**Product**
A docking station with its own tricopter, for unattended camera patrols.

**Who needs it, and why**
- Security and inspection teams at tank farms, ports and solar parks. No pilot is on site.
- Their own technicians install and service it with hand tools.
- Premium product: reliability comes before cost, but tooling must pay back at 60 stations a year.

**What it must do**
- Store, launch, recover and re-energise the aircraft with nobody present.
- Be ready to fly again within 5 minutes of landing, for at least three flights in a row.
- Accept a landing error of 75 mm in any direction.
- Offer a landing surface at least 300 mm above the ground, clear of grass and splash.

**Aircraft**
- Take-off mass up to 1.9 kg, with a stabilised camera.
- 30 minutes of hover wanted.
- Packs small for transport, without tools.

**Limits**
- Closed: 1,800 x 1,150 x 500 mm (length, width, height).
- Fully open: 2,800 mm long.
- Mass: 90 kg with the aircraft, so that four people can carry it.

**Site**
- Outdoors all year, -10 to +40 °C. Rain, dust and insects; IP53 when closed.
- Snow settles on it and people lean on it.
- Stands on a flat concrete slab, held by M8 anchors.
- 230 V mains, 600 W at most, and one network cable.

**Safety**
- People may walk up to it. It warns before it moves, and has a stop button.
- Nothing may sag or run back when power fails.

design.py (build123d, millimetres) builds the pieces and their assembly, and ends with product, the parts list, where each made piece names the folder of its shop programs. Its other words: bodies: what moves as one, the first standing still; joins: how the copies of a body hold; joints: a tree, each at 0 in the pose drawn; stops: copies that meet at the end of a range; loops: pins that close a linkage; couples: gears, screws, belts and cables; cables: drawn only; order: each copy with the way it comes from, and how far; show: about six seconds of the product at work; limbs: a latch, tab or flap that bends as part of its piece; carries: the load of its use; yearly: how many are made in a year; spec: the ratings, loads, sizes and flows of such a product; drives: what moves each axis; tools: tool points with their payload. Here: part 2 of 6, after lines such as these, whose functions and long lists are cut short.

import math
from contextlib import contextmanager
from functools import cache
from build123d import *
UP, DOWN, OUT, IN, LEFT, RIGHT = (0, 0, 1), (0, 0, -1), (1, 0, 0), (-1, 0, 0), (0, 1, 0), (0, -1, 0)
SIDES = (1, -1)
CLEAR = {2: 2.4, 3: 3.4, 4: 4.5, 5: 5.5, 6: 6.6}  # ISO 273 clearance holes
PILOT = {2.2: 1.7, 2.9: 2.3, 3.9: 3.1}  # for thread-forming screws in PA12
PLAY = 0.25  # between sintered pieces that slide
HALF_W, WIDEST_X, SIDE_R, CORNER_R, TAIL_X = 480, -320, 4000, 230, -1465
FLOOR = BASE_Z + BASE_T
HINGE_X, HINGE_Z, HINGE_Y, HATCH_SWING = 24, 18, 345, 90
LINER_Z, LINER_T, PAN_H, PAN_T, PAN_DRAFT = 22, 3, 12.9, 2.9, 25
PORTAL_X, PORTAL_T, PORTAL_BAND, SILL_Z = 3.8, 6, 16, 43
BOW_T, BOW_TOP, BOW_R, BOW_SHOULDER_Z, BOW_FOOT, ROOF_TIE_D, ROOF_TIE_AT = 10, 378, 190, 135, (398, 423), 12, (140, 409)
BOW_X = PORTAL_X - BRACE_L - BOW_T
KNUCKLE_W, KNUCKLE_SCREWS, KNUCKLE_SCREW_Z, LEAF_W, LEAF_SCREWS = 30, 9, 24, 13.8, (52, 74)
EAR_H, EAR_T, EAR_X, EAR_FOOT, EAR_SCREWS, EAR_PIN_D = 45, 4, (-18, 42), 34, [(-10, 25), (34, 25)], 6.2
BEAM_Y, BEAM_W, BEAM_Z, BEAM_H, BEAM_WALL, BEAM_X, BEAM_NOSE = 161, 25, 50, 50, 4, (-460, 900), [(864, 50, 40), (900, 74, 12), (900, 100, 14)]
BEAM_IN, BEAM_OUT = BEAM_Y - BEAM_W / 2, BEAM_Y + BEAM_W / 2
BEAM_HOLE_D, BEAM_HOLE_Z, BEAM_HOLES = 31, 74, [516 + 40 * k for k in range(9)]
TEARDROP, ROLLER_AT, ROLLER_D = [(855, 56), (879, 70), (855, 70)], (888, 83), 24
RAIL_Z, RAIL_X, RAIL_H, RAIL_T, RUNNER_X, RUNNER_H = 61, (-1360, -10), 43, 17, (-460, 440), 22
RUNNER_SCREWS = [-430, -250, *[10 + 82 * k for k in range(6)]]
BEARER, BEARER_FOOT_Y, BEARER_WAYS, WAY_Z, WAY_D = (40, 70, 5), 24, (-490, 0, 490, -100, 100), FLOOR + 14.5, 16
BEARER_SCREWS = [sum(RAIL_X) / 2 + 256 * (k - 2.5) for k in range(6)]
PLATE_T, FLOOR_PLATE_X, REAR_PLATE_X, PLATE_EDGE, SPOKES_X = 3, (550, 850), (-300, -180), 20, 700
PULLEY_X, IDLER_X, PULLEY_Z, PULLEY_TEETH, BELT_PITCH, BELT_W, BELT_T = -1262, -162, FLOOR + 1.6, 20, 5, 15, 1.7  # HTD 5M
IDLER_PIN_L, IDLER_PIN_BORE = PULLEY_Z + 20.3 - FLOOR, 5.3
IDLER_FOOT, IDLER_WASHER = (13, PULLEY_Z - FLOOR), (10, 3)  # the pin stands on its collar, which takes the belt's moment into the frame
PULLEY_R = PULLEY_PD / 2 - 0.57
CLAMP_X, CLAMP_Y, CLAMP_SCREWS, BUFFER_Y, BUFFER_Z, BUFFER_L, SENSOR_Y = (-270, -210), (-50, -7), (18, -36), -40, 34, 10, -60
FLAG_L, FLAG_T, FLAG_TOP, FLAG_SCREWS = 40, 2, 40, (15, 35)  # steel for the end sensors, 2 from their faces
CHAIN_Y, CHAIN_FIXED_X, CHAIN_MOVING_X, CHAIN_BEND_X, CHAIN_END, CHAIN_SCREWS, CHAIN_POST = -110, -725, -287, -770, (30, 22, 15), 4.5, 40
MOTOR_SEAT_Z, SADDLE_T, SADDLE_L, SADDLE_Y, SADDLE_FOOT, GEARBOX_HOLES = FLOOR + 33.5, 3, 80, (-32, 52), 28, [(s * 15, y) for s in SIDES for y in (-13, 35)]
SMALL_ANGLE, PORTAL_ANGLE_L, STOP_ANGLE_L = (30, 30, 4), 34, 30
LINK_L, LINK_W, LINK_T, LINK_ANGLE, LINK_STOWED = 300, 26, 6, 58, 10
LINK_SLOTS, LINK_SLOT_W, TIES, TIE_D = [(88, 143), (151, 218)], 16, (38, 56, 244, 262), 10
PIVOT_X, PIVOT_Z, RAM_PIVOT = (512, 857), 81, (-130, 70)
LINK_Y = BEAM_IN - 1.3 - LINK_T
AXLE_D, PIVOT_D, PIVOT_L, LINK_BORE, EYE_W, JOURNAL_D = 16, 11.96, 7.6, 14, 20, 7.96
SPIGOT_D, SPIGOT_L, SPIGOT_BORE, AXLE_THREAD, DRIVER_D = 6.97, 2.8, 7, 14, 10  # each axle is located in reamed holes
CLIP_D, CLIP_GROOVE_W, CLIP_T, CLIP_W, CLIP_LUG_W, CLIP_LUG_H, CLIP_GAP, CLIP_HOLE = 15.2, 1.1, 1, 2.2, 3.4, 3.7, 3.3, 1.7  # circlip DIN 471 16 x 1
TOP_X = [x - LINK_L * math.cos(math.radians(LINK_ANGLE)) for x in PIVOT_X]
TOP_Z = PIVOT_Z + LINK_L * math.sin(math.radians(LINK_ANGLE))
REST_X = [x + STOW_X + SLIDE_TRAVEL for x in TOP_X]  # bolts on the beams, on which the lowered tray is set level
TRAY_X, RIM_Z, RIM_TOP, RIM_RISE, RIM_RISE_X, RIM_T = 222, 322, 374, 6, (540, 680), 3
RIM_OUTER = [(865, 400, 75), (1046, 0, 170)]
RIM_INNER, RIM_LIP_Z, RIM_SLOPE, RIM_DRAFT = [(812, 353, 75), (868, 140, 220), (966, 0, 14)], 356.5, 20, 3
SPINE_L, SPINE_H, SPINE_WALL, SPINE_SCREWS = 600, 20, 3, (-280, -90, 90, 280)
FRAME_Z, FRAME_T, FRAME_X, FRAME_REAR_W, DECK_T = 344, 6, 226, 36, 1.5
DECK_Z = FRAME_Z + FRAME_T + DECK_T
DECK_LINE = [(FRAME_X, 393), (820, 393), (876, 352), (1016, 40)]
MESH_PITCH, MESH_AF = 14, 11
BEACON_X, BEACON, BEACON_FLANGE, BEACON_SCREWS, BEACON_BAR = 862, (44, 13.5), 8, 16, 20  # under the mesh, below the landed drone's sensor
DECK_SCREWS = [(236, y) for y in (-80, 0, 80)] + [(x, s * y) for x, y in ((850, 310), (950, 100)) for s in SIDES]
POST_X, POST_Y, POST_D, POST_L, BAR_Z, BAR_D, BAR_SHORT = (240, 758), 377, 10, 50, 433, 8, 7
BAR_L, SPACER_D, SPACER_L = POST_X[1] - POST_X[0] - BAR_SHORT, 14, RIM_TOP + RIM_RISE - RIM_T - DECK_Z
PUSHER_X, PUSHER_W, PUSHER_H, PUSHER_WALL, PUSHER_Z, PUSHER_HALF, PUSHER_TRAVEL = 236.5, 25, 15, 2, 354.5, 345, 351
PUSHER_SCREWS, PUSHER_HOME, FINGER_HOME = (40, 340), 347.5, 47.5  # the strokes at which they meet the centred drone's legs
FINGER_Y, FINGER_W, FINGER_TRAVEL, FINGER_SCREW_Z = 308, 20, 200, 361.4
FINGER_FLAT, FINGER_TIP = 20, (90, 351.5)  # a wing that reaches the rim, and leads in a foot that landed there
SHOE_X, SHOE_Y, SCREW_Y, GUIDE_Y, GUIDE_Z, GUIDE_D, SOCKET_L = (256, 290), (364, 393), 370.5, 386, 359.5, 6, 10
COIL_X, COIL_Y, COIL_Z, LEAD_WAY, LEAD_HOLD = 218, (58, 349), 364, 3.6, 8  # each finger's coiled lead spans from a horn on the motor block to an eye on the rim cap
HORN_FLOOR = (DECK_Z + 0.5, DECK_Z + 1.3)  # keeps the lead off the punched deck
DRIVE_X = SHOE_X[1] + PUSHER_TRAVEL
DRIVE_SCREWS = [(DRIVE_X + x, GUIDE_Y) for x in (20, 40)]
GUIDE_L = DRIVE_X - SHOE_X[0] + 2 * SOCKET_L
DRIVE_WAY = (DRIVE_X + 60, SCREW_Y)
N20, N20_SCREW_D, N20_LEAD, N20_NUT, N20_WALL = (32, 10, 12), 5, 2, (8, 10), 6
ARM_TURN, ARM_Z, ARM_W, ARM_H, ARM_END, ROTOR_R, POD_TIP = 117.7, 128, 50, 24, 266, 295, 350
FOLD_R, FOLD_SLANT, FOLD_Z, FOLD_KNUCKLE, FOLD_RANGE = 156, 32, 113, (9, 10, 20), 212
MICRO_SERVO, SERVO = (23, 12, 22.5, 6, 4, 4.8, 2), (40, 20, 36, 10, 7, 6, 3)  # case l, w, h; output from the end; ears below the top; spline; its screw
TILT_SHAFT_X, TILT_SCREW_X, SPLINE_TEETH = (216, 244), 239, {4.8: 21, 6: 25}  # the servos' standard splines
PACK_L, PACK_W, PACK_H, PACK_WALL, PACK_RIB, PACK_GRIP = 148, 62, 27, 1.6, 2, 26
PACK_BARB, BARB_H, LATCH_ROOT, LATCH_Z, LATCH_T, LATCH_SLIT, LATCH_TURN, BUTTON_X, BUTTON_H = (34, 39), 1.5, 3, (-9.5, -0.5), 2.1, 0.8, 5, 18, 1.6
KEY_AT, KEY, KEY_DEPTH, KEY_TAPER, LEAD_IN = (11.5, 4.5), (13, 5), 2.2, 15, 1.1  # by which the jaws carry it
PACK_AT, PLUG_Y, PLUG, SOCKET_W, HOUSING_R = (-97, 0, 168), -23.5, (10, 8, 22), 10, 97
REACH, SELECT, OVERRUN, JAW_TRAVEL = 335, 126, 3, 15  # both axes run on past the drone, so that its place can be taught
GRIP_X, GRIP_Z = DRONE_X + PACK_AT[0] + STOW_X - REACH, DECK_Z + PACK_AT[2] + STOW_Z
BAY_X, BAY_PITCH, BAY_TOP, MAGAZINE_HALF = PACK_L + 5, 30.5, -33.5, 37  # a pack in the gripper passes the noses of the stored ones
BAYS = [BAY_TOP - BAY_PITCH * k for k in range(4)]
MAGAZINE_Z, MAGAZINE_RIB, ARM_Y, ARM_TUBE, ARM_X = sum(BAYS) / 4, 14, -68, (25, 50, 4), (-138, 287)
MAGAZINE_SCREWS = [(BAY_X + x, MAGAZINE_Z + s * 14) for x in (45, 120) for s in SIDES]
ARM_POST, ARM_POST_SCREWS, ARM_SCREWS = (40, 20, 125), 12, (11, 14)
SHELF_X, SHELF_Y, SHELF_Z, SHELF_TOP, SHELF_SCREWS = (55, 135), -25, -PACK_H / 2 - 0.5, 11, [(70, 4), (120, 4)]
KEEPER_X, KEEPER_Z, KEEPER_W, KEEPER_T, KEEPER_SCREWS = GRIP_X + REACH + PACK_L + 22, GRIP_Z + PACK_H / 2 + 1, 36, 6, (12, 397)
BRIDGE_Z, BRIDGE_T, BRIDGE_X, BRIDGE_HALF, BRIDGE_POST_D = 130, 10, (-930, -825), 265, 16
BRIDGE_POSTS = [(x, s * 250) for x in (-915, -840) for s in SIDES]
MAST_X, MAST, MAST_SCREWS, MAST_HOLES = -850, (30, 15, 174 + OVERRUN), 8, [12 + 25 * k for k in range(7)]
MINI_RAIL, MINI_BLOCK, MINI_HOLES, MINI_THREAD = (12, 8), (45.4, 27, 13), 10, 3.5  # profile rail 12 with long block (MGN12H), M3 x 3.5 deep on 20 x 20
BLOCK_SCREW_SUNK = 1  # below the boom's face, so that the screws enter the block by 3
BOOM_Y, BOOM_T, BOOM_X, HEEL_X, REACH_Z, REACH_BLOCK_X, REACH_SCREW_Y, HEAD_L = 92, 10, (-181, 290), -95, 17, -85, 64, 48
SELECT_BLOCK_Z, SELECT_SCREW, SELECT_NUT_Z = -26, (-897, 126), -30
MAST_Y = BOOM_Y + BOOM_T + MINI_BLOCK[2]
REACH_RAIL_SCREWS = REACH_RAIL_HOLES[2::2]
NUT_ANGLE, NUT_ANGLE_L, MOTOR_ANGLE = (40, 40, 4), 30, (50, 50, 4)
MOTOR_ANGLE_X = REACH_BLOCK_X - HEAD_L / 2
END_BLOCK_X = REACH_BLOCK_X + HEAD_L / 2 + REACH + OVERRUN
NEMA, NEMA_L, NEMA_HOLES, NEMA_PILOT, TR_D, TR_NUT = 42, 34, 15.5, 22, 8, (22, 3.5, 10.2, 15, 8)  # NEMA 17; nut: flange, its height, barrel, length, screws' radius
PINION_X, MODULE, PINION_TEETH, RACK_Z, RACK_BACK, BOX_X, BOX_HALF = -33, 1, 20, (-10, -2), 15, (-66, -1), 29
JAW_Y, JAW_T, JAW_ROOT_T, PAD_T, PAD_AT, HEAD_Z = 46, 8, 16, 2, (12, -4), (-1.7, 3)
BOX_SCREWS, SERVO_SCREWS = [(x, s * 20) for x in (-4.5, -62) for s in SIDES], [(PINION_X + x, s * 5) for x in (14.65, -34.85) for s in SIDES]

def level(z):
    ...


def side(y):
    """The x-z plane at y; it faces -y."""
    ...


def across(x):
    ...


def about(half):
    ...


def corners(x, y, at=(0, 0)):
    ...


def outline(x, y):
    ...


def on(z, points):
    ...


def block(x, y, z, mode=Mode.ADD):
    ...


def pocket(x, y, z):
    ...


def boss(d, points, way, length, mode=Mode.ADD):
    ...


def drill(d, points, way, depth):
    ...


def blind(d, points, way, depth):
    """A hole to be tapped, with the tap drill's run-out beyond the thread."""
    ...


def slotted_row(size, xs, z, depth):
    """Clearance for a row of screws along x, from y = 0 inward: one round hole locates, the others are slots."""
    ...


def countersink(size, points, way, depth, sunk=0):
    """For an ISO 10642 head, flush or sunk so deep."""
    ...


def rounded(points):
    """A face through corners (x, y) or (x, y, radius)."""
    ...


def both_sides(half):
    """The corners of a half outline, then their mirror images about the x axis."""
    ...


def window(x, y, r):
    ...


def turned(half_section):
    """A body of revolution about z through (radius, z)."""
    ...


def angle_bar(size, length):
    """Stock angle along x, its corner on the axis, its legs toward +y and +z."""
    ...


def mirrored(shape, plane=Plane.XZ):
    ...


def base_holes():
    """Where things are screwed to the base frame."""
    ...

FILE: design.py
@cache
def make_drone_keeper():
    """The drone slides in beneath it, and can't tip when its pack is pulled or pushed. Its slots set the gap."""
    x, z, face, (apart, screws_z) = KEEPER_X, KEEPER_Z, BOW_X + BOW_T, KEEPER_SCREWS
    with BuildPart() as keeper:
        block((face, face + KEEPER_T), about(KEEPER_W / 2), (z + 2, screws_z + 14))
        with BuildSketch(Plane.XZ):
            add(rounded([(x - 18, z + 2), (x + 20, z + 4), (face + KEEPER_T, BOW_TOP), (face, BOW_TOP - 8)]))
        extrude(amount=3, both=True)
        with BuildSketch(Plane.XZ):
            add(rounded([(x - 18, z), (x + 14, z), (x + 28, z + 4), (x + 28, z + 6), (x - 18, z + 6)]))
        extrude(amount=KEEPER_W / 2, both=True)
        with BuildSketch(across(face)):
            with Locations(*[(s * apart, screws_z) for s in SIDES]):
                SlotOverall(12, CLEAR[4], rotation=90)
        extrude(amount=KEEPER_T, mode=Mode.SUBTRACT)
    return keeper.part


@cache
def make_portal_angle():
    with BuildPart() as angle:
        add(angle_bar(SMALL_ANGLE, PORTAL_ANGLE_L))
        drill(CLEAR[4], [(s * KNUCKLE_SCREWS, 19, 0) for s in SIDES], UP, SMALL_ANGLE[2])
        drill(CLEAR[4], [(s * KNUCKLE_SCREWS, 0, KNUCKLE_SCREW_Z - FLOOR) for s in SIDES], LEFT, SMALL_ANGLE[2])
    return angle.part


@cache
def make_hinge_knuckle():
    """About the hinge's axis."""
    back = PORTAL_X + PORTAL_T - HINGE_X
    with BuildPart() as knuckle:
        with BuildSketch(Plane.XZ):
            add(rounded([(back, -7), (7, -7, 6), (7, 11, 9), (back, 11)]))
        extrude(amount=KNUCKLE_W / 2, both=True)
        drill(6, [(0, -KNUCKLE_W / 2, 0)], LEFT, KNUCKLE_W)  # H7
        blind(4, [(back, s * KNUCKLE_SCREWS, KNUCKLE_SCREW_Z - HINGE_Z) for s in SIDES], OUT, 8)
    return knuckle.part


@cache
def make_hinge_leaf():
    top, end = LINER_Z - HINGE_Z, LEAF_SCREWS[1] - HINGE_X + 10
    with BuildPart() as leaf:
        with BuildSketch(Plane.XZ):
            add(rounded([(-7, -7, 6.5), (6, -7, 6), (11, -top, 6), (end, -top, 2), (end, top), (11, top, 6), (6, 7, 6), (-7, 7, 6.5)]))
        extrude(amount=LEAF_W / 2, both=True)
        drill(8, [(0, -LEAF_W / 2, 0)], LEFT, LEAF_W)  # H7
        drill(4, [(x - HINGE_X, 0, top) for x in LEAF_SCREWS], DOWN, 2 * top)
    return leaf.part


def ear_outline(bottom=0.0):
    front, tail = EAR_X
    return rounded([(front, bottom), (tail, bottom), (tail, 22, 4), (-front, 22, 4), (7, EAR_H + 8, 7), (-7, EAR_H + 8, 7), (front, 22)])


@cache
def make_actuator_ear():
    with BuildPart() as ear:
        with BuildSketch(Plane.YZ):
            add(rounded([(-EAR_T / 2, 0, 2 * EAR_T + 1), (EAR_FOOT, 0), (EAR_FOOT, EAR_T), (EAR_T / 2, EAR_T, EAR_T + 1), (EAR_T / 2, EAR_H + 9), (-EAR_T / 2, EAR_H + 9)]))
        extrude(amount=EAR_X[1], both=True)
        with BuildSketch(Plane.XZ):
            add(ear_outline())
        extrude(amount=EAR_FOOT, both=True, mode=Mode.INTERSECT)
        drill(EAR_PIN_D, [(0, -EAR_T / 2, EAR_H)], LEFT, EAR_T)
        drill(CLEAR[4], on(0, EAR_SCREWS), UP, EAR_T)
    return ear.part


# Slide and carriage

def plate_screws():
    return [(x, s * BEAM_Y) for span in (FLOOR_PLATE_X, REAR_PLATE_X) for x in (span[0] + PLATE_EDGE, span[1] - PLATE_EDGE) for s in SIDES]


def axle_screws():
    return [(x, PIVOT_Z) for x in PIVOT_X] + [RAM_PIVOT]


@cache
def make_left_beam():
    top = BEAM_Z + BEAM_H
    with BuildPart() as beam:
        with BuildSketch(side(BEAM_OUT)):
            add(rounded([(BEAM_X[0], BEAM_Z), *BEAM_NOSE, (BEAM_X[0], top)]))
            with Locations(*[(x, BEAM_HOLE_Z) for x in BEAM_HOLES[1:]]):
                Circle(BEAM_HOLE_D / 2, mode=Mode.SUBTRACT)
            add(rounded([(*p, 3.2) for p in TEARDROP]), mode=Mode.SUBTRACT)
        extrude(amount=BEAM_W)
        pocket(BEAM_X, (BEAM_IN + BEAM_WALL, BEAM_OUT - BEAM_WALL), (BEAM_Z + BEAM_WALL, top - BEAM_WALL))
        drill(BEAM_HOLE_D, [(BEAM_HOLES[0], BEAM_OUT, BEAM_HOLE_Z)], RIGHT, BEAM_WALL)
        drill(DRIVER_D, [(x, BEAM_OUT, z) for x, z in axle_screws()[1:]], RIGHT, BEAM_WALL)
        drill(SPIGOT_BORE, [(x, BEAM_IN, z) for x, z in axle_screws()], LEFT, BEAM_WALL)  # H7
        drill(5, [(x, BEAM_Y, top) for x in REST_X], DOWN, BEAM_WALL)
        drill(4, [(ROLLER_AT[0], BEAM_OUT, ROLLER_AT[1])], RIGHT, BEAM_WALL)
        drill(CLEAR[4], [(ROLLER_AT[0], BEAM_IN, ROLLER_AT[1])], LEFT, BEAM_WALL)
        drill(4, [(x, BEAM_OUT, RAIL_Z) for x in RUNNER_SCREWS], RIGHT, BEAM_WALL)
        drill(4, [(x, y, BEAM_Z) for x, y in plate_screws() if y > 0], UP, BEAM_WALL)
    return beam.part


@cache
def make_right_beam():
    return mirrored(make_left_beam())


@cache
def make_tip_bumper():
    r, h = ROLLER_D / 2, BEAM_W - 2 * BEAM_WALL
    with BuildPart() as bumper:
        add(turned([(0, 0), (r - 1, 0), (r, 1), (r, h - 1), (r - 1, h), (0, h)]))
        drill(CLEAR[4], [(0, 0, 0)], UP, h)
    return bumper.part


@cache
def make_floor_plate():
    x0, x1 = FLOOR_PLATE_X
    with BuildPart() as plate:
        with BuildSketch(level(BEAM_Z - PLATE_T)):
            add(rounded(both_sides([(x0, BEAM_OUT, 4), (x1, BEAM_OUT, 4), (x1, BEAM_IN - 10, 8), (x1 - 25, BEAM_IN - 50, 20)])))
            with BuildSketch(mode=Mode.PRIVATE) as spoked:
                Circle(92)
                Circle(38, mode=Mode.SUBTRACT)
                with PolarLocations(0, 3, 30):
                    Rectangle(200, 12, mode=Mode.SUBTRACT)
                fillet(spoked.vertices(), 5)
            with Locations((SPOKES_X, 0)):
                add(spoked.sketch, mode=Mode.SUBTRACT)
            with Locations(*[(SPOKES_X - 10, s * 122) for s in SIDES]):
                with GridLocations(16, 16, 15, 2):
                    Circle(5, mode=Mode.SUBTRACT)
            with Locations((x0 + 28, 0)):
                with GridLocations(16, 16, 2, 11):
                    Circle(5, mode=Mode.SUBTRACT)
        extrude(amount=PLATE_T)
        countersink(4, on(BEAM_Z - PLATE_T, plate_screws()[:4]), UP, PLATE_T)  # flush heads pass over the portal's sill
    return plate.part


def clamp_screws():
    return [(sum(CLAMP_X) / 2 + s * CLAMP_SCREWS[0], CLAMP_SCREWS[1]) for s in SIDES]


def flag_screws(y):
    return [(sum(CLAMP_X) / 2 + s * FLAG_SCREWS[0], y, FLAG_SCREWS[1]) for s in SIDES]


def chain_screws():
    return [(CHAIN_MOVING_X, CHAIN_Y + s * CHAIN_SCREWS) for s in SIDES]


@cache
def make_rear_plate():
    with BuildPart() as plate:
        with BuildSketch(level(BEAM_Z - PLATE_T)):
            add(rounded(both_sides([(x, BEAM_OUT, 4) for x in REAR_PLATE_X])))
            for y in ((-135, -70), (10, 75)):
                window((REAR_PLATE_X[0] + 25, REAR_PLATE_X[1] - 25), y, 12)
        extrude(amount=PLATE_T)
        drill(CLEAR[4], on(BEAM_Z, plate_screws()[4:]), DOWN, PLATE_T)
        drill(CLEAR[3], on(BEAM_Z, clamp_screws()), DOWN, PLATE_T)
        drill(3, on(BEAM_Z, chain_screws()), DOWN, PLATE_T)
    return plate.part


@cache
def make_belt_clamp():
    top, belt = BEAM_Z - PLATE_T, (-PULLEY_R - BELT_T, -PULLEY_R)
    with BuildPart() as clamp:
        block(CLAMP_X, CLAMP_Y, (PULLEY_Z + 1.5, top))
        pocket(CLAMP_X, belt, (PULLEY_Z, top - 2.5))  # two screws draw this slit shut on the belt's ends
        with BuildSketch(across(CLAMP_X[0])):  # lead-in
            add(rounded([(belt[0] - 1.5, PULLEY_Z + 1), (belt[1] + 1.5, PULLEY_Z + 1), (belt[1], PULLEY_Z + 2.5), (belt[0], PULLEY_Z + 2.5)]))
        extrude(amount=CLAMP_X[1] - CLAMP_X[0], mode=Mode.SUBTRACT)
        drill(3.1, [(CLAMP_X[0] + BELT_PITCH * k, belt[1] + 0.6, PULLEY_Z) for k in range(1, 12)], UP, BELT_W + 3)  # for their teeth
        pocket((CLAMP_X[0] + 20, CLAMP_X[1] - 20), (CLAMP_Y[0] + 4, -24), (PULLEY_Z, top - 4))
        drill(PILOT[2.9], on(top, clamp_screws()), DOWN, 12)
        spots = [(x, CLAMP_Y[1], top - 8) for x in (CLAMP_X[0] + 6, CLAMP_X[1] - 6)]
        drill(CLEAR[3], spots, RIGHT, CLAMP_Y[1] - belt[1])
        drill(PILOT[2.9], spots, RIGHT, 22)
        drill(PILOT[2.9], flag_screws(CLAMP_Y[0]), LEFT, 9)
    return clamp.part


@cache
def make_sensor_flag():
    middle = sum(CLAMP_X) / 2
    with BuildPart() as flag:
        with BuildSketch(side(CLAMP_Y[0])):
            add(rounded([(*p, 2) for p in outline((middle - FLAG_L / 2, middle + FLAG_L / 2), (FLOOR + 2, FLAG_TOP))]))
        extrude(amount=FLAG_T)
        drill(CLEAR[3], flag_screws(CLAMP_Y[0]), RIGHT, FLAG_T)
    return flag.part


@cache
def make_rail_bearer():
    middle = sum(RAIL_X) / 2
    with BuildPart() as bearer:
        add(angle_bar(BEARER, RAIL_X[1] - RAIL_X[0]))
        drill(CLEAR[5], [(x - middle, BEARER_FOOT_Y, 0) for x in BEARER_SCREWS], UP, BEARER[2])
        slotted_row(5, [x - middle for x in BEARER_SCREWS], RAIL_Z - FLOOR, BEARER[2])
        drill(WAY_D, [(x, 0, WAY_Z - FLOOR) for x in BEARER_WAYS], LEFT, BEARER[2])  # for cables
    return bearer.part


@cache
def make_stop_angle():
    with BuildPart() as angle:
        add(angle_bar(SMALL_ANGLE, STOP_ANGLE_L))
        drill(CLEAR[4], [(s * 9, 19, 0) for s in SIDES], UP, SMALL_ANGLE[2])
        drill(4, [(0, 0, BUFFER_Z - FLOOR)], LEFT, SMALL_ANGLE[2])
    return angle.part


@cache
def make_motor_saddle():
    (a, b), t, top = SADDLE_Y, SADDLE_T, MOTOR_SEAT_Z
    with BuildPart() as saddle:
        with BuildSketch(Plane.YZ):
            add(rounded([(a - SADDLE_FOOT, FLOOR), (a, FLOOR, 2 * t), (a, top - t, t), (b, top - t, t), (b, FLOOR, 2 * t), (b + SADDLE_FOOT, FLOOR), (b + SADDLE_FOOT, FLOOR + t),
                         (b + t, FLOOR + t, t), (b + t, top, 2 * t), (a - t, top, 2 * t), (a - t, FLOOR + t, t), (a - SADDLE_FOOT, FLOOR + t)]))
        extrude(amount=SADDLE_L / 2, both=True)
        drill(16, [(0, 0, top)], DOWN, t)
        drill(CLEAR[4], on(top, GEARBOX_HOLES), DOWN, t)
        with BuildSketch(level(FLOOR)):
            with Locations(*[(x - PULLEY_X, y) for x, y in base_holes()["saddle"]]):
                SlotOverall(14, CLEAR[4])  # to tension the belt
        extrude(amount=t, mode=Mode.SUBTRACT)
    return saddle.part


@cache
def make_idler_pin():
    h, r, (foot, t) = IDLER_PIN_L, JOURNAL_D / 2, IDLER_FOOT
    with BuildPart() as pin:
        add(turned([(0, 0), (foot / 2 - 0.2, 0), (foot / 2, 0.2), (foot / 2, t), (r, t), (r, h - 0.3), (r - 0.3, h), (0, h)]))
        drill(IDLER_PIN_BORE, [(0, 0, 0)], UP, h)
    return pin.part


# Lift

@cache
def make_link():
    with BuildPart() as link:
        with BuildSketch():
            with Locations((LINK_L / 2, 0)):
                SlotCenterToCenter(LINK_L, LINK_W)
            for span in LINK_SLOTS:
                window(span, about(LINK_SLOT_W / 2), 6)
        extrude(amount=LINK_T)
        drill(LINK_BORE, [(0, 0, 0), (LINK_L, 0, 0)], UP, LINK_T)  # H7
        countersink(4, [(x, 0, LINK_T) for x in TIES], DOWN, LINK_T)
    return link.part


@cache
def make_link_tie():
    with BuildPart() as tie:
        boss(TIE_D, [(0, 0, -LINK_Y)], UP, 2 * LINK_Y)
        blind(4, [(0, 0, -LINK_Y)], UP, 12)
        blind(4, [(0, 0, LINK_Y)], DOWN, 12)
    return tie.part


def axle_end():
    """Spigot, journal and shoulder, as (radius, z) from the end."""
    r, j, g, shoulder = AXLE_D / 2, PIVOT_D / 2, SPIGOT_D / 2, BEAM_IN - PIVOT_L
    return [(g - 0.3, BEAM_IN + SPIGOT_L), (g, BEAM_IN + SPIGOT_L - 0.3), (g, BEAM_IN), (j - 0.3, BEAM_IN), (j, BEAM_IN - 0.3), (j, shoulder), (r - 0.5, shoulder), (r, shoulder - 0.5)]


def axle(grooves):
    r, half, end = AXLE_D / 2, axle_end(), BEAM_IN + SPIGOT_L
    if grooves:
        z = EYE_W / 2 + 0.1
        half += [(r, z + CLIP_GROOVE_W), (CLIP_D / 2, z + CLIP_GROOVE_W), (CLIP_D / 2, z), (r, z)]
    with BuildPart() as part:
        add(turned([(0, end), *half, *[(x, -z) for x, z in half[::-1]], (0, -end)]))
        blind(5, [(0, 0, end)], DOWN, AXLE_THREAD)
        blind(5, [(0, 0, -end)], UP, AXLE_THREAD)
    return part.part


@cache
def make_link_axle():
    return axle(False)


@cache
def make_actuator_axle():
    return axle(True)


# Tray

def rim_outline(half, grow, rear):
    with BuildSketch(mode=Mode.PRIVATE) as face:
        add(rounded(both_sides([(rear, half[0][1]), *half])))
        if grow:
            offset(amount=grow, kind=Kind.INTERSECTION)
    return face.sketch


@cache
def rim_body(depth, floor=RIM_LIP_Z - 3, skirt=0.0):
    """The rim as a solid, depth under its outer face: a ridge round a well."""
    a, b = RIM_RISE_X
    low, high = RIM_TOP - depth, RIM_TOP + RIM_RISE - depth
    with BuildPart(mode=Mode.PRIVATE) as body:
        with BuildSketch(level(RIM_Z - skirt)):
            add(rim_outline(RIM_OUTER, skirt * math.tan(math.radians(RIM_DRAFT)) - depth, TRAY_X - 40))
        extrude(amount=high + 5 - RIM_Z + skirt, taper=RIM_DRAFT)
        with BuildSketch(level(floor)):
            add(rim_outline(RIM_INNER, depth / math.cos(math.radians(RIM_SLOPE)) - (RIM_LIP_Z - floor) * math.tan(math.radians(RIM_SLOPE)), TRAY_X - 80))
        extrude(amount=high + 8 - floor, taper=-RIM_SLOPE, mode=Mode.SUBTRACT)
        with BuildSketch(Plane.XZ):
            add(rounded([(TRAY_X - 100, low), (a, low, 900), (b, high, 900), (1100, high), (1100, high + 20), (TRAY_X - 100, high + 20)]))
        extrude(amount=HALF_W, both=True, mode=Mode.SUBTRACT)
        pocket((TRAY_X - 100, TRAY_X - 20), about(HALF_W), (RIM_Z - skirt, high))
        for outer, r in ((True, 10), (False, 6)):
            crest = [e for f in body.faces() if f.normal_at().Z > 0.99 and f.center().Z > low - 1 for e in f.edges()]
            edge = min(crest, key=lambda e: e.distance_to((TRAY_X + 50, RIM_OUTER[0][1] if outer else RIM_INNER[0][1], low)))
            fillet(edge, r - depth)
    return body.part


@cache
def make_tray_rim():
    with BuildPart() as rim:
        add(rim_body(0))
        add(rim_body(RIM_T), mode=Mode.SUBTRACT)
        pocket((TRAY_X - 100, TRAY_X), about(HALF_W), (RIM_Z, RIM_TOP))
        with BuildSketch(level(RIM_Z)):
            add(rim_outline(RIM_INNER, 8, TRAY_X - 80))
        extrude(amount=RIM_LIP_Z - RIM_Z, mode=Mode.SUBTRACT)
        drill(CLEAR[4], on(RIM_TOP - RIM_T - 1, post_places()), UP, 20)
    return rim.part


def post_places():
    return [(x, s * POST_Y) for x in POST_X for s in SIDES]


def drive_screws():
    return [(x, s * y) for x, y in DRIVE_SCREWS for s in SIDES]


def spine_screws():
    return [(sum(TOP_X) / 2 + x, s * BEAM_Y) for x in SPINE_SCREWS for s in SIDES]


def beacon_screws():
    return [(BEACON_X, s * BEACON_SCREWS) for s in SIDES]


@cache
def make_tray_spine():
    """About the middle of its top face; the axles meet its -y wall."""
    half, z = BEAM_W / 2, TOP_Z - FRAME_Z
    pivots = [x - sum(TOP_X) / 2 for x in TOP_X]
    with BuildPart() as spine:
        with BuildSketch(Plane.YZ):
            with Locations((0, -SPINE_H / 2)):
                Rectangle(BEAM_W, SPINE_H)
                Rectangle(BEAM_W - 2 * SPINE_WALL, SPINE_H - 2 * SPINE_WALL, mode=Mode.SUBTRACT)
        extrude(amount=SPINE_L / 2, both=True)
        drill(SPIGOT_BORE, [(x, -half, z) for x in pivots], LEFT, SPINE_WALL)  # H7
        drill(DRIVER_D, [(x, half, z) for x in pivots], RIGHT, SPINE_WALL)
        drill(3, [(x, 0, 0) for x in SPINE_SCREWS], DOWN, SPINE_WALL)
    return spine.part


@cache
def tray_openings():
    with BuildSketch(mode=Mode.PRIVATE) as openings:
        add(rim_outline(RIM_INNER, 3, FRAME_X + FRAME_REAR_W + 3))
        with Locations(*[(600, s * BEAM_Y) for s in SIDES]):
            Rectangle(900, BEAM_W, mode=Mode.SUBTRACT)
    return openings.sketch


@cache
def make_tray_frame():
    with BuildPart() as frame:
        with BuildSketch(level(FRAME_Z)):
            add(rounded(both_sides([(*p, 6) for p in DECK_LINE])))
            add(tray_openings(), mode=Mode.SUBTRACT)
            with Locations((BEACON_X, 0)):
                Rectangle(BEACON_BAR, 2 * BEAM_Y)
                Circle(BEACON[0] / 2 + 2)
                Circle(11.5, mode=Mode.SUBTRACT)
        extrude(amount=FRAME_T)
        countersink(3, on(FRAME_Z + FRAME_T, beacon_screws()), DOWN, FRAME_T)
        countersink(3, on(FRAME_Z + FRAME_T, spine_screws()), DOWN, FRAME_T)
        drill(CLEAR[4], on(FRAME_Z, post_places()), UP, FRAME_T)
        drill(CLEAR[3], on(FRAME_Z, drive_screws()), UP, FRAME_T)
        drill(3, on(FRAME_Z, DECK_SCREWS), UP, FRAME_T)
        drill(8, on(FRAME_Z, both_sides([DRIVE_WAY])), UP, FRAME_T)
    return frame.part


@cache
def mesh_rows():
    """The deck's perforation as rows along y: x, first y, count."""
    step, rows = MESH_PITCH * math.sqrt(3) / 2, []
    for face in tray_openings().faces():
        box = face.bounding_box()
        for k in range(int((box.max.X - box.min.X) / step)):
            x, shift = box.min.X + MESH_PITCH / 2 + k * step, MESH_PITCH / 2 * (k % 2)
            cut = (face & Edge.make_line((x, -HALF_W), (x, HALF_W))).bounding_box()
            first, last = math.ceil((cut.min.Y + 3 - shift) / MESH_PITCH), math.floor((cut.max.Y - 3 - shift) / MESH_PITCH)
            if last >= first:
                rows.append((x, first * MESH_PITCH + shift, last - first + 1))
    return rows


def deck_holes():
    return (CLEAR[4], post_places()), (CLEAR[3], drive_screws() + DECK_SCREWS), (8, both_sides([DRIVE_WAY]))


@cache
def make_deck():
    r = MESH_AF / math.sqrt(3)
    holes = [Wire.make_polygon([(x + r * math.cos(a * math.pi / 3), y + k * MESH_PITCH + r * math.sin(a * math.pi / 3)) for a in range(6)])
             for x, y, count in mesh_rows() for k in range(count)]
    for d, points in deck_holes():
        holes += [Wire.make_circle(d / 2, Plane((*p, 0))) for p in points]
    with BuildPart() as deck:
        extrude(Face(Wire.make_polygon(both_sides(DECK_LINE)), holes), amount=DECK_T, dir=UP, clean=False)
    return deck.part


@cache
def make_post():
    r = POST_D / 2
    with BuildPart() as post:
        add(turned([(0, 0), (r, 0), (r, POST_L - 0.5), (r - 0.5, POST_L), (0, POST_L)]))
        blind(4, [(0, 0, 0)], UP, 14)
    return post.part


@cache
def make_rim_spacer():
    with BuildPart() as spacer:
        boss(SPACER_D, [(0, 0, 0)], UP, SPACER_L)
        drill(CLEAR[4], [(0, 0, 0)], UP, 40)
    return spacer.part


@cache
def make_guide_bar():
    with BuildPart() as bar:
        with BuildSketch(Plane.YZ):
            Circle(BAR_D / 2)
        extrude(amount=BAR_L)
    return bar.part


@cache
def make_rear_knob():
    """About the point where bar and post meet."""
    seat = RIM_TOP + POST_L - BAR_Z
    with BuildPart() as knob:
        add(turned([(0, seat - 6), (8, seat - 6), (8, 9, 7), (0, 9)]))
        drill(POST_D + 0.2, [(0, 0, seat)], DOWN, 6)
        drill(BAR_D + 0.2, [(0, 0, 0)], OUT, 10)
    return knob.part


@cache
def make_front_knob():
    seat = RIM_TOP + RIM_RISE + POST_L - BAR_Z - 2
    with BuildPart() as knob:
        with BuildSketch(Plane.XZ):
            add(rounded([(-16, -17, 2), (8, -17, 2), (8, 0, 2), (1, 7, 2), (-16, 7, 2)]))
        extrude(amount=8, both=True)
        drill(POST_D + 0.2, [(0, 0, seat + 2)], DOWN, 20)
        drill(BAR_D + 0.2, [(-BAR_SHORT, 0, 0)], IN, 20)
    return knob.part


# Centring

@cache
def make_pusher_bar():
    """Channel along y, open below, about the middle of its top face."""
    with BuildPart() as bar:
        with BuildSketch(Plane.XZ):
            Rectangle(PUSHER_W, PUSHER_H, align=(Align.CENTER, Align.MAX))
            with Locations((0, -PUSHER_WALL)):
                Rectangle(PUSHER_W - 2 * PUSHER_WALL, PUSHER_H, align=(Align.CENTER, Align.MAX), mode=Mode.SUBTRACT)
        extrude(amount=PUSHER_HALF, both=True)
        drill(CLEAR[2], [(0, s * y, 0) for y in PUSHER_SCREWS for s in SIDES], DOWN, PUSHER_WALL)
    return bar.part


def in_pusher(play):
    half = PUSHER_W / 2 - PUSHER_WALL - play
    return PUSHER_X - half, PUSHER_X + half

@cache
def make_finger_motor_block():
    half, top = FINGER_Y - FINGER_TRAVEL, PUSHER_Z + PUSHER_H - PUSHER_WALL
    with BuildPart() as holder:
        block(in_pusher(0.1), about(half), (PUSHER_Z - 1, top))
        for s in SIDES:
            face = half - N20_WALL
            pocket((PUSHER_X - N20[1] / 2 - 0.15, PUSHER_X + N20[1] / 2 + 0.15), (s * (face - N20[0] - 0.3), s * face), (FINGER_SCREW_Z - N20[2] / 2, top))
            pocket((PUSHER_X - 3, PUSHER_X + 3), (s * face, s * half), (FINGER_SCREW_Z - 3, top))
            pocket((PUSHER_X - 2, PUSHER_X + 2), (s * (face - N20[0]), s * 52), (PUSHER_Z - 1, top))  # for the lead
            y, back = s * COIL_Y[0], in_pusher(0.1)[0]
            cheeks, way = (y - 5, y + 5), (y - LEAD_WAY / 2, y + LEAD_WAY / 2)
            block((COIL_X - LEAD_HOLD / 2, back), cheeks, (HORN_FLOOR[0], COIL_Z - 6))  # the horn takes it under the bar's wall, and up
            block((back, PUSHER_X + 4), cheeks, (HORN_FLOOR[0], PUSHER_Z - 1))
            pocket((PUSHER_X - PUSHER_W / 2 - PLAY, back), cheeks, (PUSHER_Z - PLAY, top))
            pocket((COIL_X - LEAD_WAY / 2, PUSHER_X + 2), way, (HORN_FLOOR[1], top))
        drill(PILOT[2.2], [(PUSHER_X, s * PUSHER_SCREWS[0], top) for s in SIDES], DOWN, 10)
    return holder.part


@cache
def make_left_finger():
    half, span, top = PUSHER_W / 2 + PLAY, (FINGER_Y, FINGER_Y + FINGER_W), PUSHER_Z + PUSHER_H + PLAY
    with BuildPart() as finger:
        block((PUSHER_X - half - 2, PUSHER_X + half + 2), span, (DECK_Z + 0.6, top + 2))
        pocket((PUSHER_X - half, PUSHER_X + half), span, (PUSHER_Z - PLAY, top))
        block(in_pusher(1), span, (PUSHER_Z - PLAY, PUSHER_Z + PUSHER_H - PUSHER_WALL - 0.4))
        with BuildSketch(level(PUSHER_Z + 10)):  # the wing passes over the shoe
            x, (reach, tip) = PUSHER_X + half, FINGER_TIP
            add(rounded([(x, span[0]), (x + FINGER_FLAT, span[0], 20), (x + reach, tip, 0.6), (x + reach - 20, tip, 20), (x + 2, span[1]), (x, span[1])]))
        extrude(amount=RIM_LIP_Z - 0.2 - PUSHER_Z - 10)
        drill(N20_SCREW_D + 1, [(PUSHER_X, span[0], FINGER_SCREW_Z)], LEFT, FINGER_W)
        drill(N20_NUT[0] + PLAY, [(PUSHER_X, span[0], FINGER_SCREW_Z)], LEFT, N20_NUT[1])
    return finger.part


@cache
def make_right_finger():
    return mirrored(make_left_finger())


@cache
def make_left_shoe():
    """Plugs the pusher's end, and reaches under the rim's lip to the guide rod and the nut."""
    low, top, inner = DECK_Z + 0.5, PUSHER_Z + PUSHER_H - PUSHER_WALL, FINGER_Y + FINGER_W
    with BuildPart() as shoe:
        block(in_pusher(0.1), (inner, PUSHER_HALF + 2), (low, top))
        with BuildSketch(level(low)):
            x = in_pusher(0.1)[0]
            add(rounded([(x, PUSHER_HALF + 0.2), (x + 30, PUSHER_HALF + 0.2), (x + 30, inner + 6), (SHOE_X[1] - 12, inner + 6), (SHOE_X[1], PUSHER_HALF), (SHOE_X[1], SHOE_Y[0]),
                         (SHOE_X[0], SHOE_Y[0]), (SHOE_X[0], SHOE_Y[0] - 3), (x, SHOE_Y[0] - 3)]))
        extrude(amount=RIM_LIP_Z - 0.6 - low)
        block(SHOE_X, SHOE_Y, (low, GUIDE_Z + 7))
        drill(N20_SCREW_D + 0.3, [(PUSHER_X, inner, FINGER_SCREW_Z)], LEFT, 7)
        drill(PILOT[2.2], [(PUSHER_X, PUSHER_SCREWS[1], top)], DOWN, 10)
        drill(GUIDE_D + PLAY, [(SHOE_X[0], GUIDE_Y, GUIDE_Z)], OUT, 40)
        drill(N20_SCREW_D + 1, [(SHOE_X[0], SCREW_Y, GUIDE_Z)], OUT, 40)
        drill(N20_NUT[0] + PLAY, [(SHOE_X[1], SCREW_Y, GUIDE_Z)], IN, N20_NUT[1])
    return shoe.part


@cache
def make_right_shoe():
    return mirrored(make_left_shoe())


@cache
def make_left_rim_cap():
    """Shuts the rim's end, carries it under the rear post, and holds rod and screw."""
    top, outer = RIM_TOP - RIM_T, RIM_OUTER[0][1] - RIM_T - 3
    with BuildPart() as cap:
        with BuildSketch(across(TRAY_X)):
            add(rounded([(SHOE_Y[0] - 2, DECK_Z), (outer, DECK_Z), (outer, top, 8), (SHOE_Y[0] - 2, top, 4)]))
        extrude(amount=SHOE_X[0] - TRAY_X)
        block((TRAY_X, FRAME_X - 0.2), (SHOE_Y[0] - 2, outer), (RIM_Z, DECK_Z))
        block((COIL_X - LEAD_HOLD / 2, TRAY_X), (COIL_Y[1] - LEAD_HOLD / 2, SHOE_Y[0] + 4), (FRAME_Z, RIM_LIP_Z - 0.5))
        drill(LEAD_WAY + 0.4, [(COIL_X, COIL_Y[1], FRAME_Z)], UP, RIM_LIP_Z - FRAME_Z)
        pocket((COIL_X - LEAD_HOLD / 2, COIL_X), (COIL_Y[1] - 0.7, COIL_Y[1] + 0.7), (FRAME_Z, RIM_LIP_Z))  # the finger's lead is pressed into the eye from behind
        drill(CLEAR[4], [(POST_X[0], POST_Y, DECK_Z)], UP, 30)
        drill(GUIDE_D + PLAY, [(SHOE_X[0], GUIDE_Y, GUIDE_Z)], IN, SOCKET_L)
        drill(N20_SCREW_D + 0.3, [(SHOE_X[0], SCREW_Y, GUIDE_Z)], IN, SOCKET_L)
    return cap.part


@cache
def make_right_rim_cap():
    return mirrored(make_left_rim_cap())


@cache
def make_left_drive_block():
    face = DRIVE_X + N20_WALL
    with BuildPart() as holder:
        block((DRIVE_X, face + N20[0] + 8), (SHOE_Y[0] - 1.5, SHOE_Y[1]), (DECK_Z, GUIDE_Z + 8))
        pocket((face, face + N20[0] + 10), (SCREW_Y - N20[1] / 2 - 0.15, SCREW_Y + N20[1] / 2 + 0.15), (GUIDE_Z - N20[2] / 2, GUIDE_Z + N20[2] / 2 + 0.3))
        drill(N20_NUT[0] + 0.6, [(DRIVE_X, SCREW_Y, GUIDE_Z)], OUT, N20_WALL)
        drill(GUIDE_D + PLAY, [(DRIVE_X, GUIDE_Y, GUIDE_Z)], OUT, SOCKET_L)
        drill(PILOT[2.9], on(DECK_Z, DRIVE_SCREWS), UP, 12)
    return holder.part


@cache
def make_right_drive_block():
    return mirrored(make_left_drive_block())


@cache
def make_guide_rod():
    with BuildPart() as rod:
        boss(GUIDE_D, [(0, 0, 0)], OUT, GUIDE_L)
    return rod.part


# Battery pack and changer

@cache
def pack_way():
    """The room that a pack slides into, in the drone and in each bay: ribs and catch. The pack lies on its floor, in line with the plug; only the ribs guide it, so that the latches don't rub."""
    w, h = PACK_W / 2 + 2 * PLAY, PACK_H / 2
    with BuildPart(mode=Mode.PRIVATE) as way:
        block((-20, PACK_L + 0.1), about(w), (-h, h + 2 * PLAY))
        block((-20, PACK_L + 0.1), about(w + PACK_RIB - PLAY), (-h, -h + 2.5 + 2 * PLAY))
        block((PACK_BARB[0] - 0.6, PACK_BARB[1] + 0.5), about(w + BARB_H + 0.3), (LATCH_Z[0] - 0.4, LATCH_Z[1] + 0.4))
    return way.part


def pack_outline():
    w = PACK_W / 2
    return rounded(both_sides([(0, w, 3), (PACK_L - 2 * LEAD_IN, w), (PACK_L, w - LEAD_IN)]))


def plug_span(width):
    return PLUG_Y - width / 2, PLUG_Y + width / 2


def key_section(s, y, grow):
    """On the pack's side s at y; the plane faces the pack's middle."""
    return Plane((KEY_AT[0], s * y, KEY_AT[1]), x_dir=OUT, z_dir=(0, -s, 0)) * rounded([(*p, 2 + grow) for p in outline(about(KEY[0] / 2 + grow), about(KEY[1] / 2 + grow))])


def key_grow(y):
    return (y - PACK_W / 2) * math.tan(math.radians(KEY_TAPER))


@cache
def make_pack_case():
    """Each latch is rooted at the nose, so that its barb moves over twice as far as its button."""
    w, h, (low, high), (catch, tip), slit = PACK_W / 2, PACK_H / 2, LATCH_Z, PACK_BARB, LATCH_SLIT
    with BuildPart() as case:
        with BuildSketch(level(-h)):
            add(pack_outline())
            add(rounded(both_sides([(PACK_GRIP, w + PACK_RIB), (PACK_L - 12, w + PACK_RIB), (PACK_L - 4, w)])))
        extrude(amount=2.5)
        with BuildSketch(level(-h)):
            add(pack_outline())
        extrude(amount=PACK_H - PACK_WALL)
        with BuildSketch(Plane.XZ):  # lead-in at both ends
            for x, way in ((0, 1), (PACK_L, -1)):
                add(rounded([(x, -h), (x + 2 * way * LEAD_IN, -h), (x, LEAD_IN - h)]))
        extrude(amount=PACK_W, both=True, mode=Mode.SUBTRACT)
        pocket((PACK_WALL, PACK_L - PACK_WALL), about(w - PACK_WALL), (PACK_WALL - h, h))
        for s in SIDES:
            block((PACK_WALL, tip), (s * (w - LATCH_T), s * (w - 1)), LATCH_Z)
            block((PACK_WALL, LATCH_ROOT), (s * (w - 4), s * (w - 1)), (PACK_WALL - h, h - PACK_WALL))
            block((PACK_WALL, KEY_AT[0] + KEY[0] / 2 + 2), (s * (w - 4), s * (w - 1)), (high + slit, h - PACK_WALL))
            loft([key_section(s, y, key_grow(y) + 0.05) for y in (w, w - KEY_DEPTH - 0.3)], mode=Mode.SUBTRACT)
        with BuildSketch(side(w)):  # frees a latch in each side
            add(rounded(outline((LATCH_ROOT, tip + slit), (low - slit, high + slit))) - rounded(outline((0, tip), LATCH_Z)))
        extrude(amount=PACK_W, mode=Mode.SUBTRACT)
        with BuildSketch(level(low)):
            for s in SIDES:
                add(rounded([(catch, s * w), (catch, s * (w + BARB_H)), (catch + 1, s * (w + BARB_H)), (tip, s * w)]))
                add(rounded([(BUTTON_X - 2, s * w), (BUTTON_X, s * (w + BUTTON_H)), (BUTTON_X + 1.5, s * (w + BUTTON_H)), (BUTTON_X + 3, s * w)]))
        extrude(amount=high - low)
        pocket((PACK_L - PACK_WALL, PACK_L), plug_span(SOCKET_W + 0.3), (PACK_WALL - h, h))
    return case.part


@cache
def make_pack_lid():
    h = PACK_H / 2
    with BuildPart() as lid:
        with BuildSketch(level(h - PACK_WALL)):
            add(pack_outline())
        extrude(amount=PACK_WALL)
        with BuildSketch(Plane.XZ):
            add(rounded([(PACK_L, h), (PACK_L - 2 * LEAD_IN, h), (PACK_L, h - LEAD_IN)]))
        extrude(amount=PACK_W, both=True, mode=Mode.SUBTRACT)
        with BuildSketch(level(h)):  # thumb ribs
            with Locations((12, 0)):
                with GridLocations(3, 0, 5, 1):
                    SlotOverall(24, 1.2, rotation=90)
        extrude(amount=-0.5, mode=Mode.SUBTRACT)
    return lid.part


@cache
def make_pack_shelf():
    """On the boom: a drawn pack lies on it, so that the jaws carry no moment."""
    t, y = PLATE_T, BOOM_Y + BOOM_T
    with BuildPart() as shelf:
        with BuildSketch(across(SHELF_X[0])):
            add(rounded([(SHELF_Y, SHELF_Z - t), (y + t, SHELF_Z - t, 2 * t), (y + t, SHELF_TOP), (y, SHELF_TOP), (y, SHELF_Z, t), (SHELF_Y, SHELF_Z)]))
        extrude(amount=SHELF_X[1] - SHELF_X[0])
        drill(CLEAR[4], [(x, y, z) for x, z in SHELF_SCREWS], LEFT, t)
    return shelf.part


@cache
def make_magazine():
    mouth, end, top = BAY_X + PACK_GRIP, BAY_X + PACK_L, BAYS[0] + PACK_H / 2 + 3
    with BuildPart() as magazine:
        block((mouth, end + PLUG[0] + 2), about(MAGAZINE_HALF), (BAYS[-1] - PACK_H / 2 - 3, top))
        for s in SIDES:  # runners that carry the pack between shelf and drone
            with BuildSketch(side(s * 20)):
                add(rounded([(mouth, top), (mouth + 10, SHELF_Z), (end, SHELF_Z), (end + 10, top)]))
            extrude(amount=3, both=True)
        for x, _ in MAGAZINE_SCREWS[::2]:  # ribs to the arm
            with BuildSketch(across(x)):
                add(rounded([(y, MAGAZINE_Z + s * half) for y, s, half in ((ARM_Y, -1, 22), (-MAGAZINE_HALF, -1, 50), (-MAGAZINE_HALF, 1, 50), (ARM_Y, 1, 22))]))
            extrude(amount=MAGAZINE_RIB / 2, both=True)
        for z in BAYS:
            with Locations((BAY_X, 0, z)):
                add(pack_way(), mode=Mode.SUBTRACT)
            loft([across(x) * rounded(outline(about(PACK_W / 2 + 2 * PLAY + 2 * lead), (z - PACK_H / 2 - lead, z + PACK_H / 2 + 2 * PLAY + lead)))
                  for x, lead in ((mouth, LEAD_IN), (mouth + 5, 0))], mode=Mode.SUBTRACT)
            pocket((end, end + PLUG[0]), plug_span(PLUG[1] + 0.3), (z - PLUG[2] / 2 - 0.15, z + PLUG[2] / 2 + 0.15))
            drill(6, [(end + PLUG[0] / 2, PLUG_Y, z)], RIGHT, MAGAZINE_HALF)
            pocket((BAY_X + 58, BAY_X + 108), about(MAGAZINE_HALF), (z - 6, z + 8))  # air
        drill(PILOT[2.9], [(x, ARM_Y, z) for x, z in MAGAZINE_SCREWS], LEFT, 12)
    return magazine.part


def arm_screws():
    return corners(*ARM_SCREWS, (MAST_X - GRIP_X, MAGAZINE_Z))


@cache
def make_magazine_arm():
    """A box tube, stiff against the push on a pack's plug."""
    (w, h, wall), back = ARM_TUBE, ARM_Y - ARM_TUBE[0]
    with BuildPart() as arm:
        with BuildSketch(across(ARM_X[0])):
            with Locations((ARM_Y - w / 2, MAGAZINE_Z)):
                Rectangle(w, h)
                Rectangle(w - 2 * wall, h - 2 * wall, mode=Mode.SUBTRACT)
        extrude(amount=ARM_X[1] - ARM_X[0])
        drill(CLEAR[5], [(x, back, z) for x, z in arm_screws()], LEFT, wall)
        drill(DRIVER_D, [(x, ARM_Y, z) for x, z in arm_screws()], RIGHT, wall)
        drill(CLEAR[3], [(x, ARM_Y, z) for x, z in MAGAZINE_SCREWS], RIGHT, wall)
        drill(7, [(x, back, z) for x, z in MAGAZINE_SCREWS], LEFT, wall)  # for the driver
    return arm.part


@cache
def make_magazine_post():
    w, t, h = ARM_POST
    with BuildPart() as post:
        block(about(w / 2), about(t / 2), (0, h))
        blind(5, [(s * ARM_POST_SCREWS, 0, 0) for s in SIDES], UP, 12)
        blind(5, [(x, t / 2, z) for x, z in corners(*ARM_SCREWS, (0, GRIP_Z + MAGAZINE_Z - BRIDGE_Z - BRIDGE_T))], RIGHT, 14)
    return post.part


def mast_places():
    """Of the mast, and of the magazine's post."""
    return [(MAST_X, MAST_Y + MAST[1] / 2), (MAST_X, ARM_Y - ARM_TUBE[0] - ARM_POST[1] / 2)]


def mast_screws():
    return [(x + s * apart, y) for (x, y), apart in zip(mast_places(), (MAST_SCREWS, ARM_POST_SCREWS)) for s in SIDES]


@cache
def make_bridge():
    with BuildPart() as bridge:
        with BuildSketch(level(BRIDGE_Z)):
            add(rounded(both_sides([(x, BRIDGE_HALF, 10) for x in BRIDGE_X])))
        extrude(amount=BRIDGE_T)
        drill(CLEAR[5], on(BRIDGE_Z, BRIDGE_POSTS + mast_screws()), UP, BRIDGE_T)
        drill(NEMA_PILOT + 0.3, on(BRIDGE_Z, [SELECT_SCREW]), UP, BRIDGE_T)
        countersink(3, on(BRIDGE_Z + BRIDGE_T, corners(NEMA_HOLES, NEMA_HOLES, SELECT_SCREW)), DOWN, BRIDGE_T)
    return bridge.part


@cache
def make_bridge_post():
    with BuildPart() as post:
        boss(BRIDGE_POST_D, [(0, 0, 0)], UP, BRIDGE_Z - FLOOR)
        blind(5, [(0, 0, 0)], UP, 12)
        blind(5, [(0, 0, BRIDGE_Z - FLOOR)], DOWN, 12)
    return post.part


@cache
def make_mast():
    w, t, h = MAST
    with BuildPart() as mast:
        block(about(w / 2), about(t / 2), (0, h))
        blind(5, [(s * MAST_SCREWS, 0, 0) for s in SIDES], UP, 12)
        blind(4, [(s * MAST_SCREWS, 0, h) for s in SIDES], DOWN, 10)
        blind(3, [(0, -t / 2, z) for z in MAST_HOLES], LEFT, 8)
    return mast.part


@cache
def make_mast_cap():
    with BuildPart() as cap:
        with BuildSketch():
            add(rounded([(x, y, 3) for x, y in ((-15, -19), (15, -19), (15, 7.5), (-15, 7.5))]))
        extrude(amount=PLATE_T)
        drill(CLEAR[4], [(s * MAST_SCREWS, 0, 0) for s in SIDES], UP, PLATE_T)
    return cap.part


def boom_holes():
    x = SELECT_SCREW[0] - GRIP_X
    return {"block": corners(MINI_HOLES, MINI_HOLES, (MAST_X - GRIP_X, SELECT_BLOCK_Z)), "motor": [(MOTOR_ANGLE_X - 30, REACH_Z + s * 12) for s in SIDES],
            "nut": [(x + s * 8, SELECT_NUT_Z + 27) for s in SIDES], "end": [(END_BLOCK_X + 6, REACH_Z + s * 11) for s in SIDES]}


@cache
def make_boom():
    """Rides on the mast and carries the reach; its heel is the lower stop."""
    heel, low, high, holes = BRIDGE_Z + BRIDGE_T + SELECT - GRIP_Z, REACH_Z - 20, REACH_Z + 20, boom_holes()
    with BuildPart() as boom:
        with BuildSketch(side(BOOM_Y + BOOM_T)):
            add(rounded([(BOOM_X[0], heel, 4), (HEEL_X, heel, 4), (HEEL_X, low, 10), (BOOM_X[1], low, 3), (BOOM_X[1], high, 3), (BOOM_X[0] + 25, high, 10), (BOOM_X[0], 5, 10)]))
        extrude(amount=BOOM_T)
        countersink(3, [(x, BOOM_Y, z) for x, z in holes["block"]], LEFT, BOOM_T, BLOCK_SCREW_SUNK)
        countersink(4, [(x, BOOM_Y + BOOM_T, z) for x, z in holes["motor"]], RIGHT, BOOM_T)
        drill(4, [(x, BOOM_Y, z) for x, z in holes["nut"] + SHELF_SCREWS], LEFT, BOOM_T)
        drill(CLEAR[3], [(x, BOOM_Y, z) for x, z in holes["end"]], LEFT, BOOM_T)
        drill(3, [(x, BOOM_Y, REACH_Z) for x in REACH_RAIL_SCREWS], LEFT, BOOM_T)
    return boom.part


@cache
def make_nut_angle():
    y = SELECT_SCREW[1] - BOOM_Y - BOOM_T
    with BuildPart() as angle:
        add(angle_bar(NUT_ANGLE, NUT_ANGLE_L))
        drill(TR_NUT[2] + 0.2, [(0, y, 0)], UP, 4)
        drill(CLEAR[3], [(s * TR_NUT[4], y, 0) for s in SIDES], UP, 4)
        drill(CLEAR[4], [(s * 8, 0, 27) for s in SIDES], LEFT, 4)
    return angle.part


@cache
def make_motor_angle():
    y = BOOM_Y - REACH_SCREW_Y
    with BuildPart() as angle:
        add(angle_bar(MOTOR_ANGLE, NEMA))
        drill(NEMA_PILOT + 0.3, [(0, y, 0)], UP, 4)
        countersink(3, on(0, corners(NEMA_HOLES, NEMA_HOLES, (0, y))), UP, 4)
        drill(4, [(s * 12, 0, 30) for s in SIDES], LEFT, 4)
    return angle.part


@cache
def make_end_block():
    with BuildPart() as end:
        with BuildSketch(across(END_BLOCK_X)):
            add(rounded([(REACH_SCREW_Y - 10, REACH_Z - 8, 6), (REACH_SCREW_Y + 4, REACH_Z - 8), (BOOM_Y, REACH_Z - 18), (BOOM_Y, REACH_Z + 18), (REACH_SCREW_Y - 10, REACH_Z + 9, 6)]))
        extrude(amount=12)
        drill(TR_D + 0.3, [(END_BLOCK_X, REACH_SCREW_Y, REACH_Z)], OUT, 12)
        drill(PILOT[2.9], [(x, BOOM_Y, z) for x, z in boom_holes()["end"]], RIGHT, 12)
    return end.part


def head_flange():
    y = BOOM_Y - MINI_BLOCK[2]
    return y - 5, y


@cache
def make_gripper_head():
    x, y, thick, way = REACH_BLOCK_X, head_flange(), HEAD_L / 2 + 5, 6.4
    block_screws, nut_screws = corners(MINI_HOLES, MINI_HOLES, (x, REACH_Z)), [(x + 5, REACH_SCREW_Y + s * TR_NUT[4], REACH_Z) for s in SIDES]
    with BuildPart() as head:
        with BuildSketch(across(x - 5)):  # the bar that takes the screw's push to the jaws
            add(rounded([(-BOX_HALF, HEAD_Z[0]), (y[1], HEAD_Z[0]), (y[1], REACH_Z + 15), (0, REACH_Z + 15, 20), (-BOX_HALF, HEAD_Z[1] + 6)]))
        extrude(amount=thick)
        pocket((x + MINI_HOLES - 3.5, x + thick), (-BOX_HALF, 12), (HEAD_Z[1], REACH_Z + 15))  # for the servo, and open to the driver's two ways
        block((x - 5, BOX_X[1]), about(BOX_HALF), HEAD_Z)
        block((x - HEAD_L / 2, x + HEAD_L / 2), y, (REACH_Z - 15, REACH_Z + 15))
        for px in {p[0] for p in SERVO_SCREWS}:
            block((px - 3.5, px + 3.5), about(10), (HEAD_Z[1], HEAD_Z[1] + SERVO[4]))
        pocket((x - HEAD_L / 2, x - 5), (y[0], y[0] + 2), (REACH_Z - 6.8, REACH_Z + 6.8))
        drill(15, [(PINION_X, 0, HEAD_Z[0])], UP, HEAD_Z[1] - HEAD_Z[0])
        drill(PILOT[2.9], on(HEAD_Z[1] + SERVO[4], SERVO_SCREWS), DOWN, 9)
        drill(CLEAR[3], on(HEAD_Z[1], BOX_SCREWS), DOWN, 5)
        drill(way, on(HEAD_Z[1], BOX_SCREWS), UP, 30)
        drill(CLEAR[3], [(px, y[0], z) for px, z in block_screws], LEFT, 5)
        drill(way, [(px, y[0], z) for px, z in block_screws[:2]], RIGHT, y[0] + BOX_HALF)
        drill(TR_NUT[2] + 0.3, [(x - 5, REACH_SCREW_Y, REACH_Z)], OUT, thick)
        drill(TR_NUT[0] + 0.6, [(x - 5, REACH_SCREW_Y, REACH_Z)], IN, HEAD_L)
        drill(CLEAR[3], nut_screws, IN, 10)
        with BuildSketch(across(x + 5)):  # one recess for both heads
            with Locations((REACH_SCREW_Y, REACH_Z)):
                SlotCenterToCenter(2 * TR_NUT[4], way)
        extrude(amount=thick, mode=Mode.SUBTRACT)
    return head.part


def rack_x(s):
    """Pitch line and back of the rack of the jaw on side s."""
    pitch = PINION_X + s * MODULE * PINION_TEETH / 2
    return pitch, pitch + s * RACK_BACK


@cache
def make_rack_box():
    floor = RACK_Z[0] - 0.1
    with BuildPart() as box:
        block(BOX_X, about(BOX_HALF), (RACK_Z[0] - 3, HEAD_Z[0]))
        drill(MODULE * (PINION_TEETH + 2) + 1.5, [(PINION_X, 0, floor)], UP, 10)
        drill(8, [(PINION_X, 0, floor)], DOWN, 5)
        for s in SIDES:
            pitch, back = rack_x(s)
            pocket((pitch - s * (MODULE + PLAY), back + s * 0.15), about(BOX_HALF), (floor, HEAD_Z[0]))
            pocket((back - s * 4.8, back - s * 1.2), (s * 3, -s * (JAW_TRAVEL + 3)), (RACK_Z[0] - 3, floor))  # the peg's slot ends the stroke
        drill(PILOT[2.9], on(HEAD_Z[0], BOX_SCREWS), DOWN, 10)
    return box.part


def jaw(s):
    (pitch, back), step, flank_run = rack_x(s), MODULE * math.pi, math.tan(math.radians(20))
    inner, gap, (root, heel) = JAW_Y + PAD_T, step / 4 + 0.1, sorted((pitch - s * MODULE, back))
    with BuildPart() as part:
        with BuildSketch(side(s * (inner + JAW_ROOT_T / 2))):
            add(rounded([(root, RACK_Z[0]), (-6, RACK_Z[0]), (-2, -8), (20, -8, 2), (20, 8, 2), (heel, 8, 6), (root, RACK_Z[1])]))
        extrude(amount=JAW_ROOT_T / 2, both=True)
        with BuildSketch(level(RACK_Z[0])):  # the arm thins toward its tip
            add(rounded([(heel, s * (inner + JAW_ROOT_T)), (20, s * (inner + JAW_T)), (20, s * (inner + JAW_ROOT_T))]))
        extrude(amount=20, mode=Mode.SUBTRACT)
        with BuildSketch(level(RACK_Z[0])):
            add(rounded(outline((root, heel), (-s * 11, s * (inner + JAW_ROOT_T)))))
            with Locations(*[(pitch, s * k * step) for k in range(-3, 9)]):
                add(rounded([(s * d * MODULE, side_of * (gap - d * MODULE * flank_run)) for d, side_of in ((-1, 1), (1.25, 1), (1.25, -1), (-1, -1))]), mode=Mode.SUBTRACT)
        extrude(amount=RACK_Z[1] - RACK_Z[0])
        block((back - s * 4.5, back - s * 1.5), about(3), (RACK_Z[0] - 2.5, RACK_Z[0]))
        tip = PACK_W / 2 - KEY_DEPTH  # the key that seats in the pack's side
        loft([key_section(s, y + JAW_TRAVEL, key_grow(y) - lead) for y, lead in ((inner - JAW_TRAVEL, 0), (tip + 0.8, 0), (tip, 0.7))], ruled=True)
    return part.part


@cache
def make_left_jaw():
    return jaw(1)


@cache
def make_right_jaw():
    return jaw(-1)


@cache
def make_jaw_pad():
    with BuildPart() as pad:
        with BuildSketch():
            RectangleRounded(16, 8, 2)
        extrude(amount=PAD_T)
    return pad.part


def spline_section(d, play=0.0):
    """A servo's serrated spline."""
    teeth = SPLINE_TEETH[d]
    return rounded([tuple(Vector(d / 2 + play - 0.3 * (k % 2), 0).rotate(Axis.Z, 180 * k / teeth))[:2] for k in range(2 * teeth)])


# Drone

def arm_place(s):
    """x runs out along the front arm on side s."""
    return Rot(0, 0, s * ARM_TURN)


def fold_plane():
    """On the left arm's seam: z along the hinge's axis, y toward the outer arm."""
    slant = math.radians(FOLD_SLANT)
    return Plane((FOLD_R, 0, FOLD_Z), x_dir=UP, z_dir=(math.cos(slant), math.sin(slant), 0))
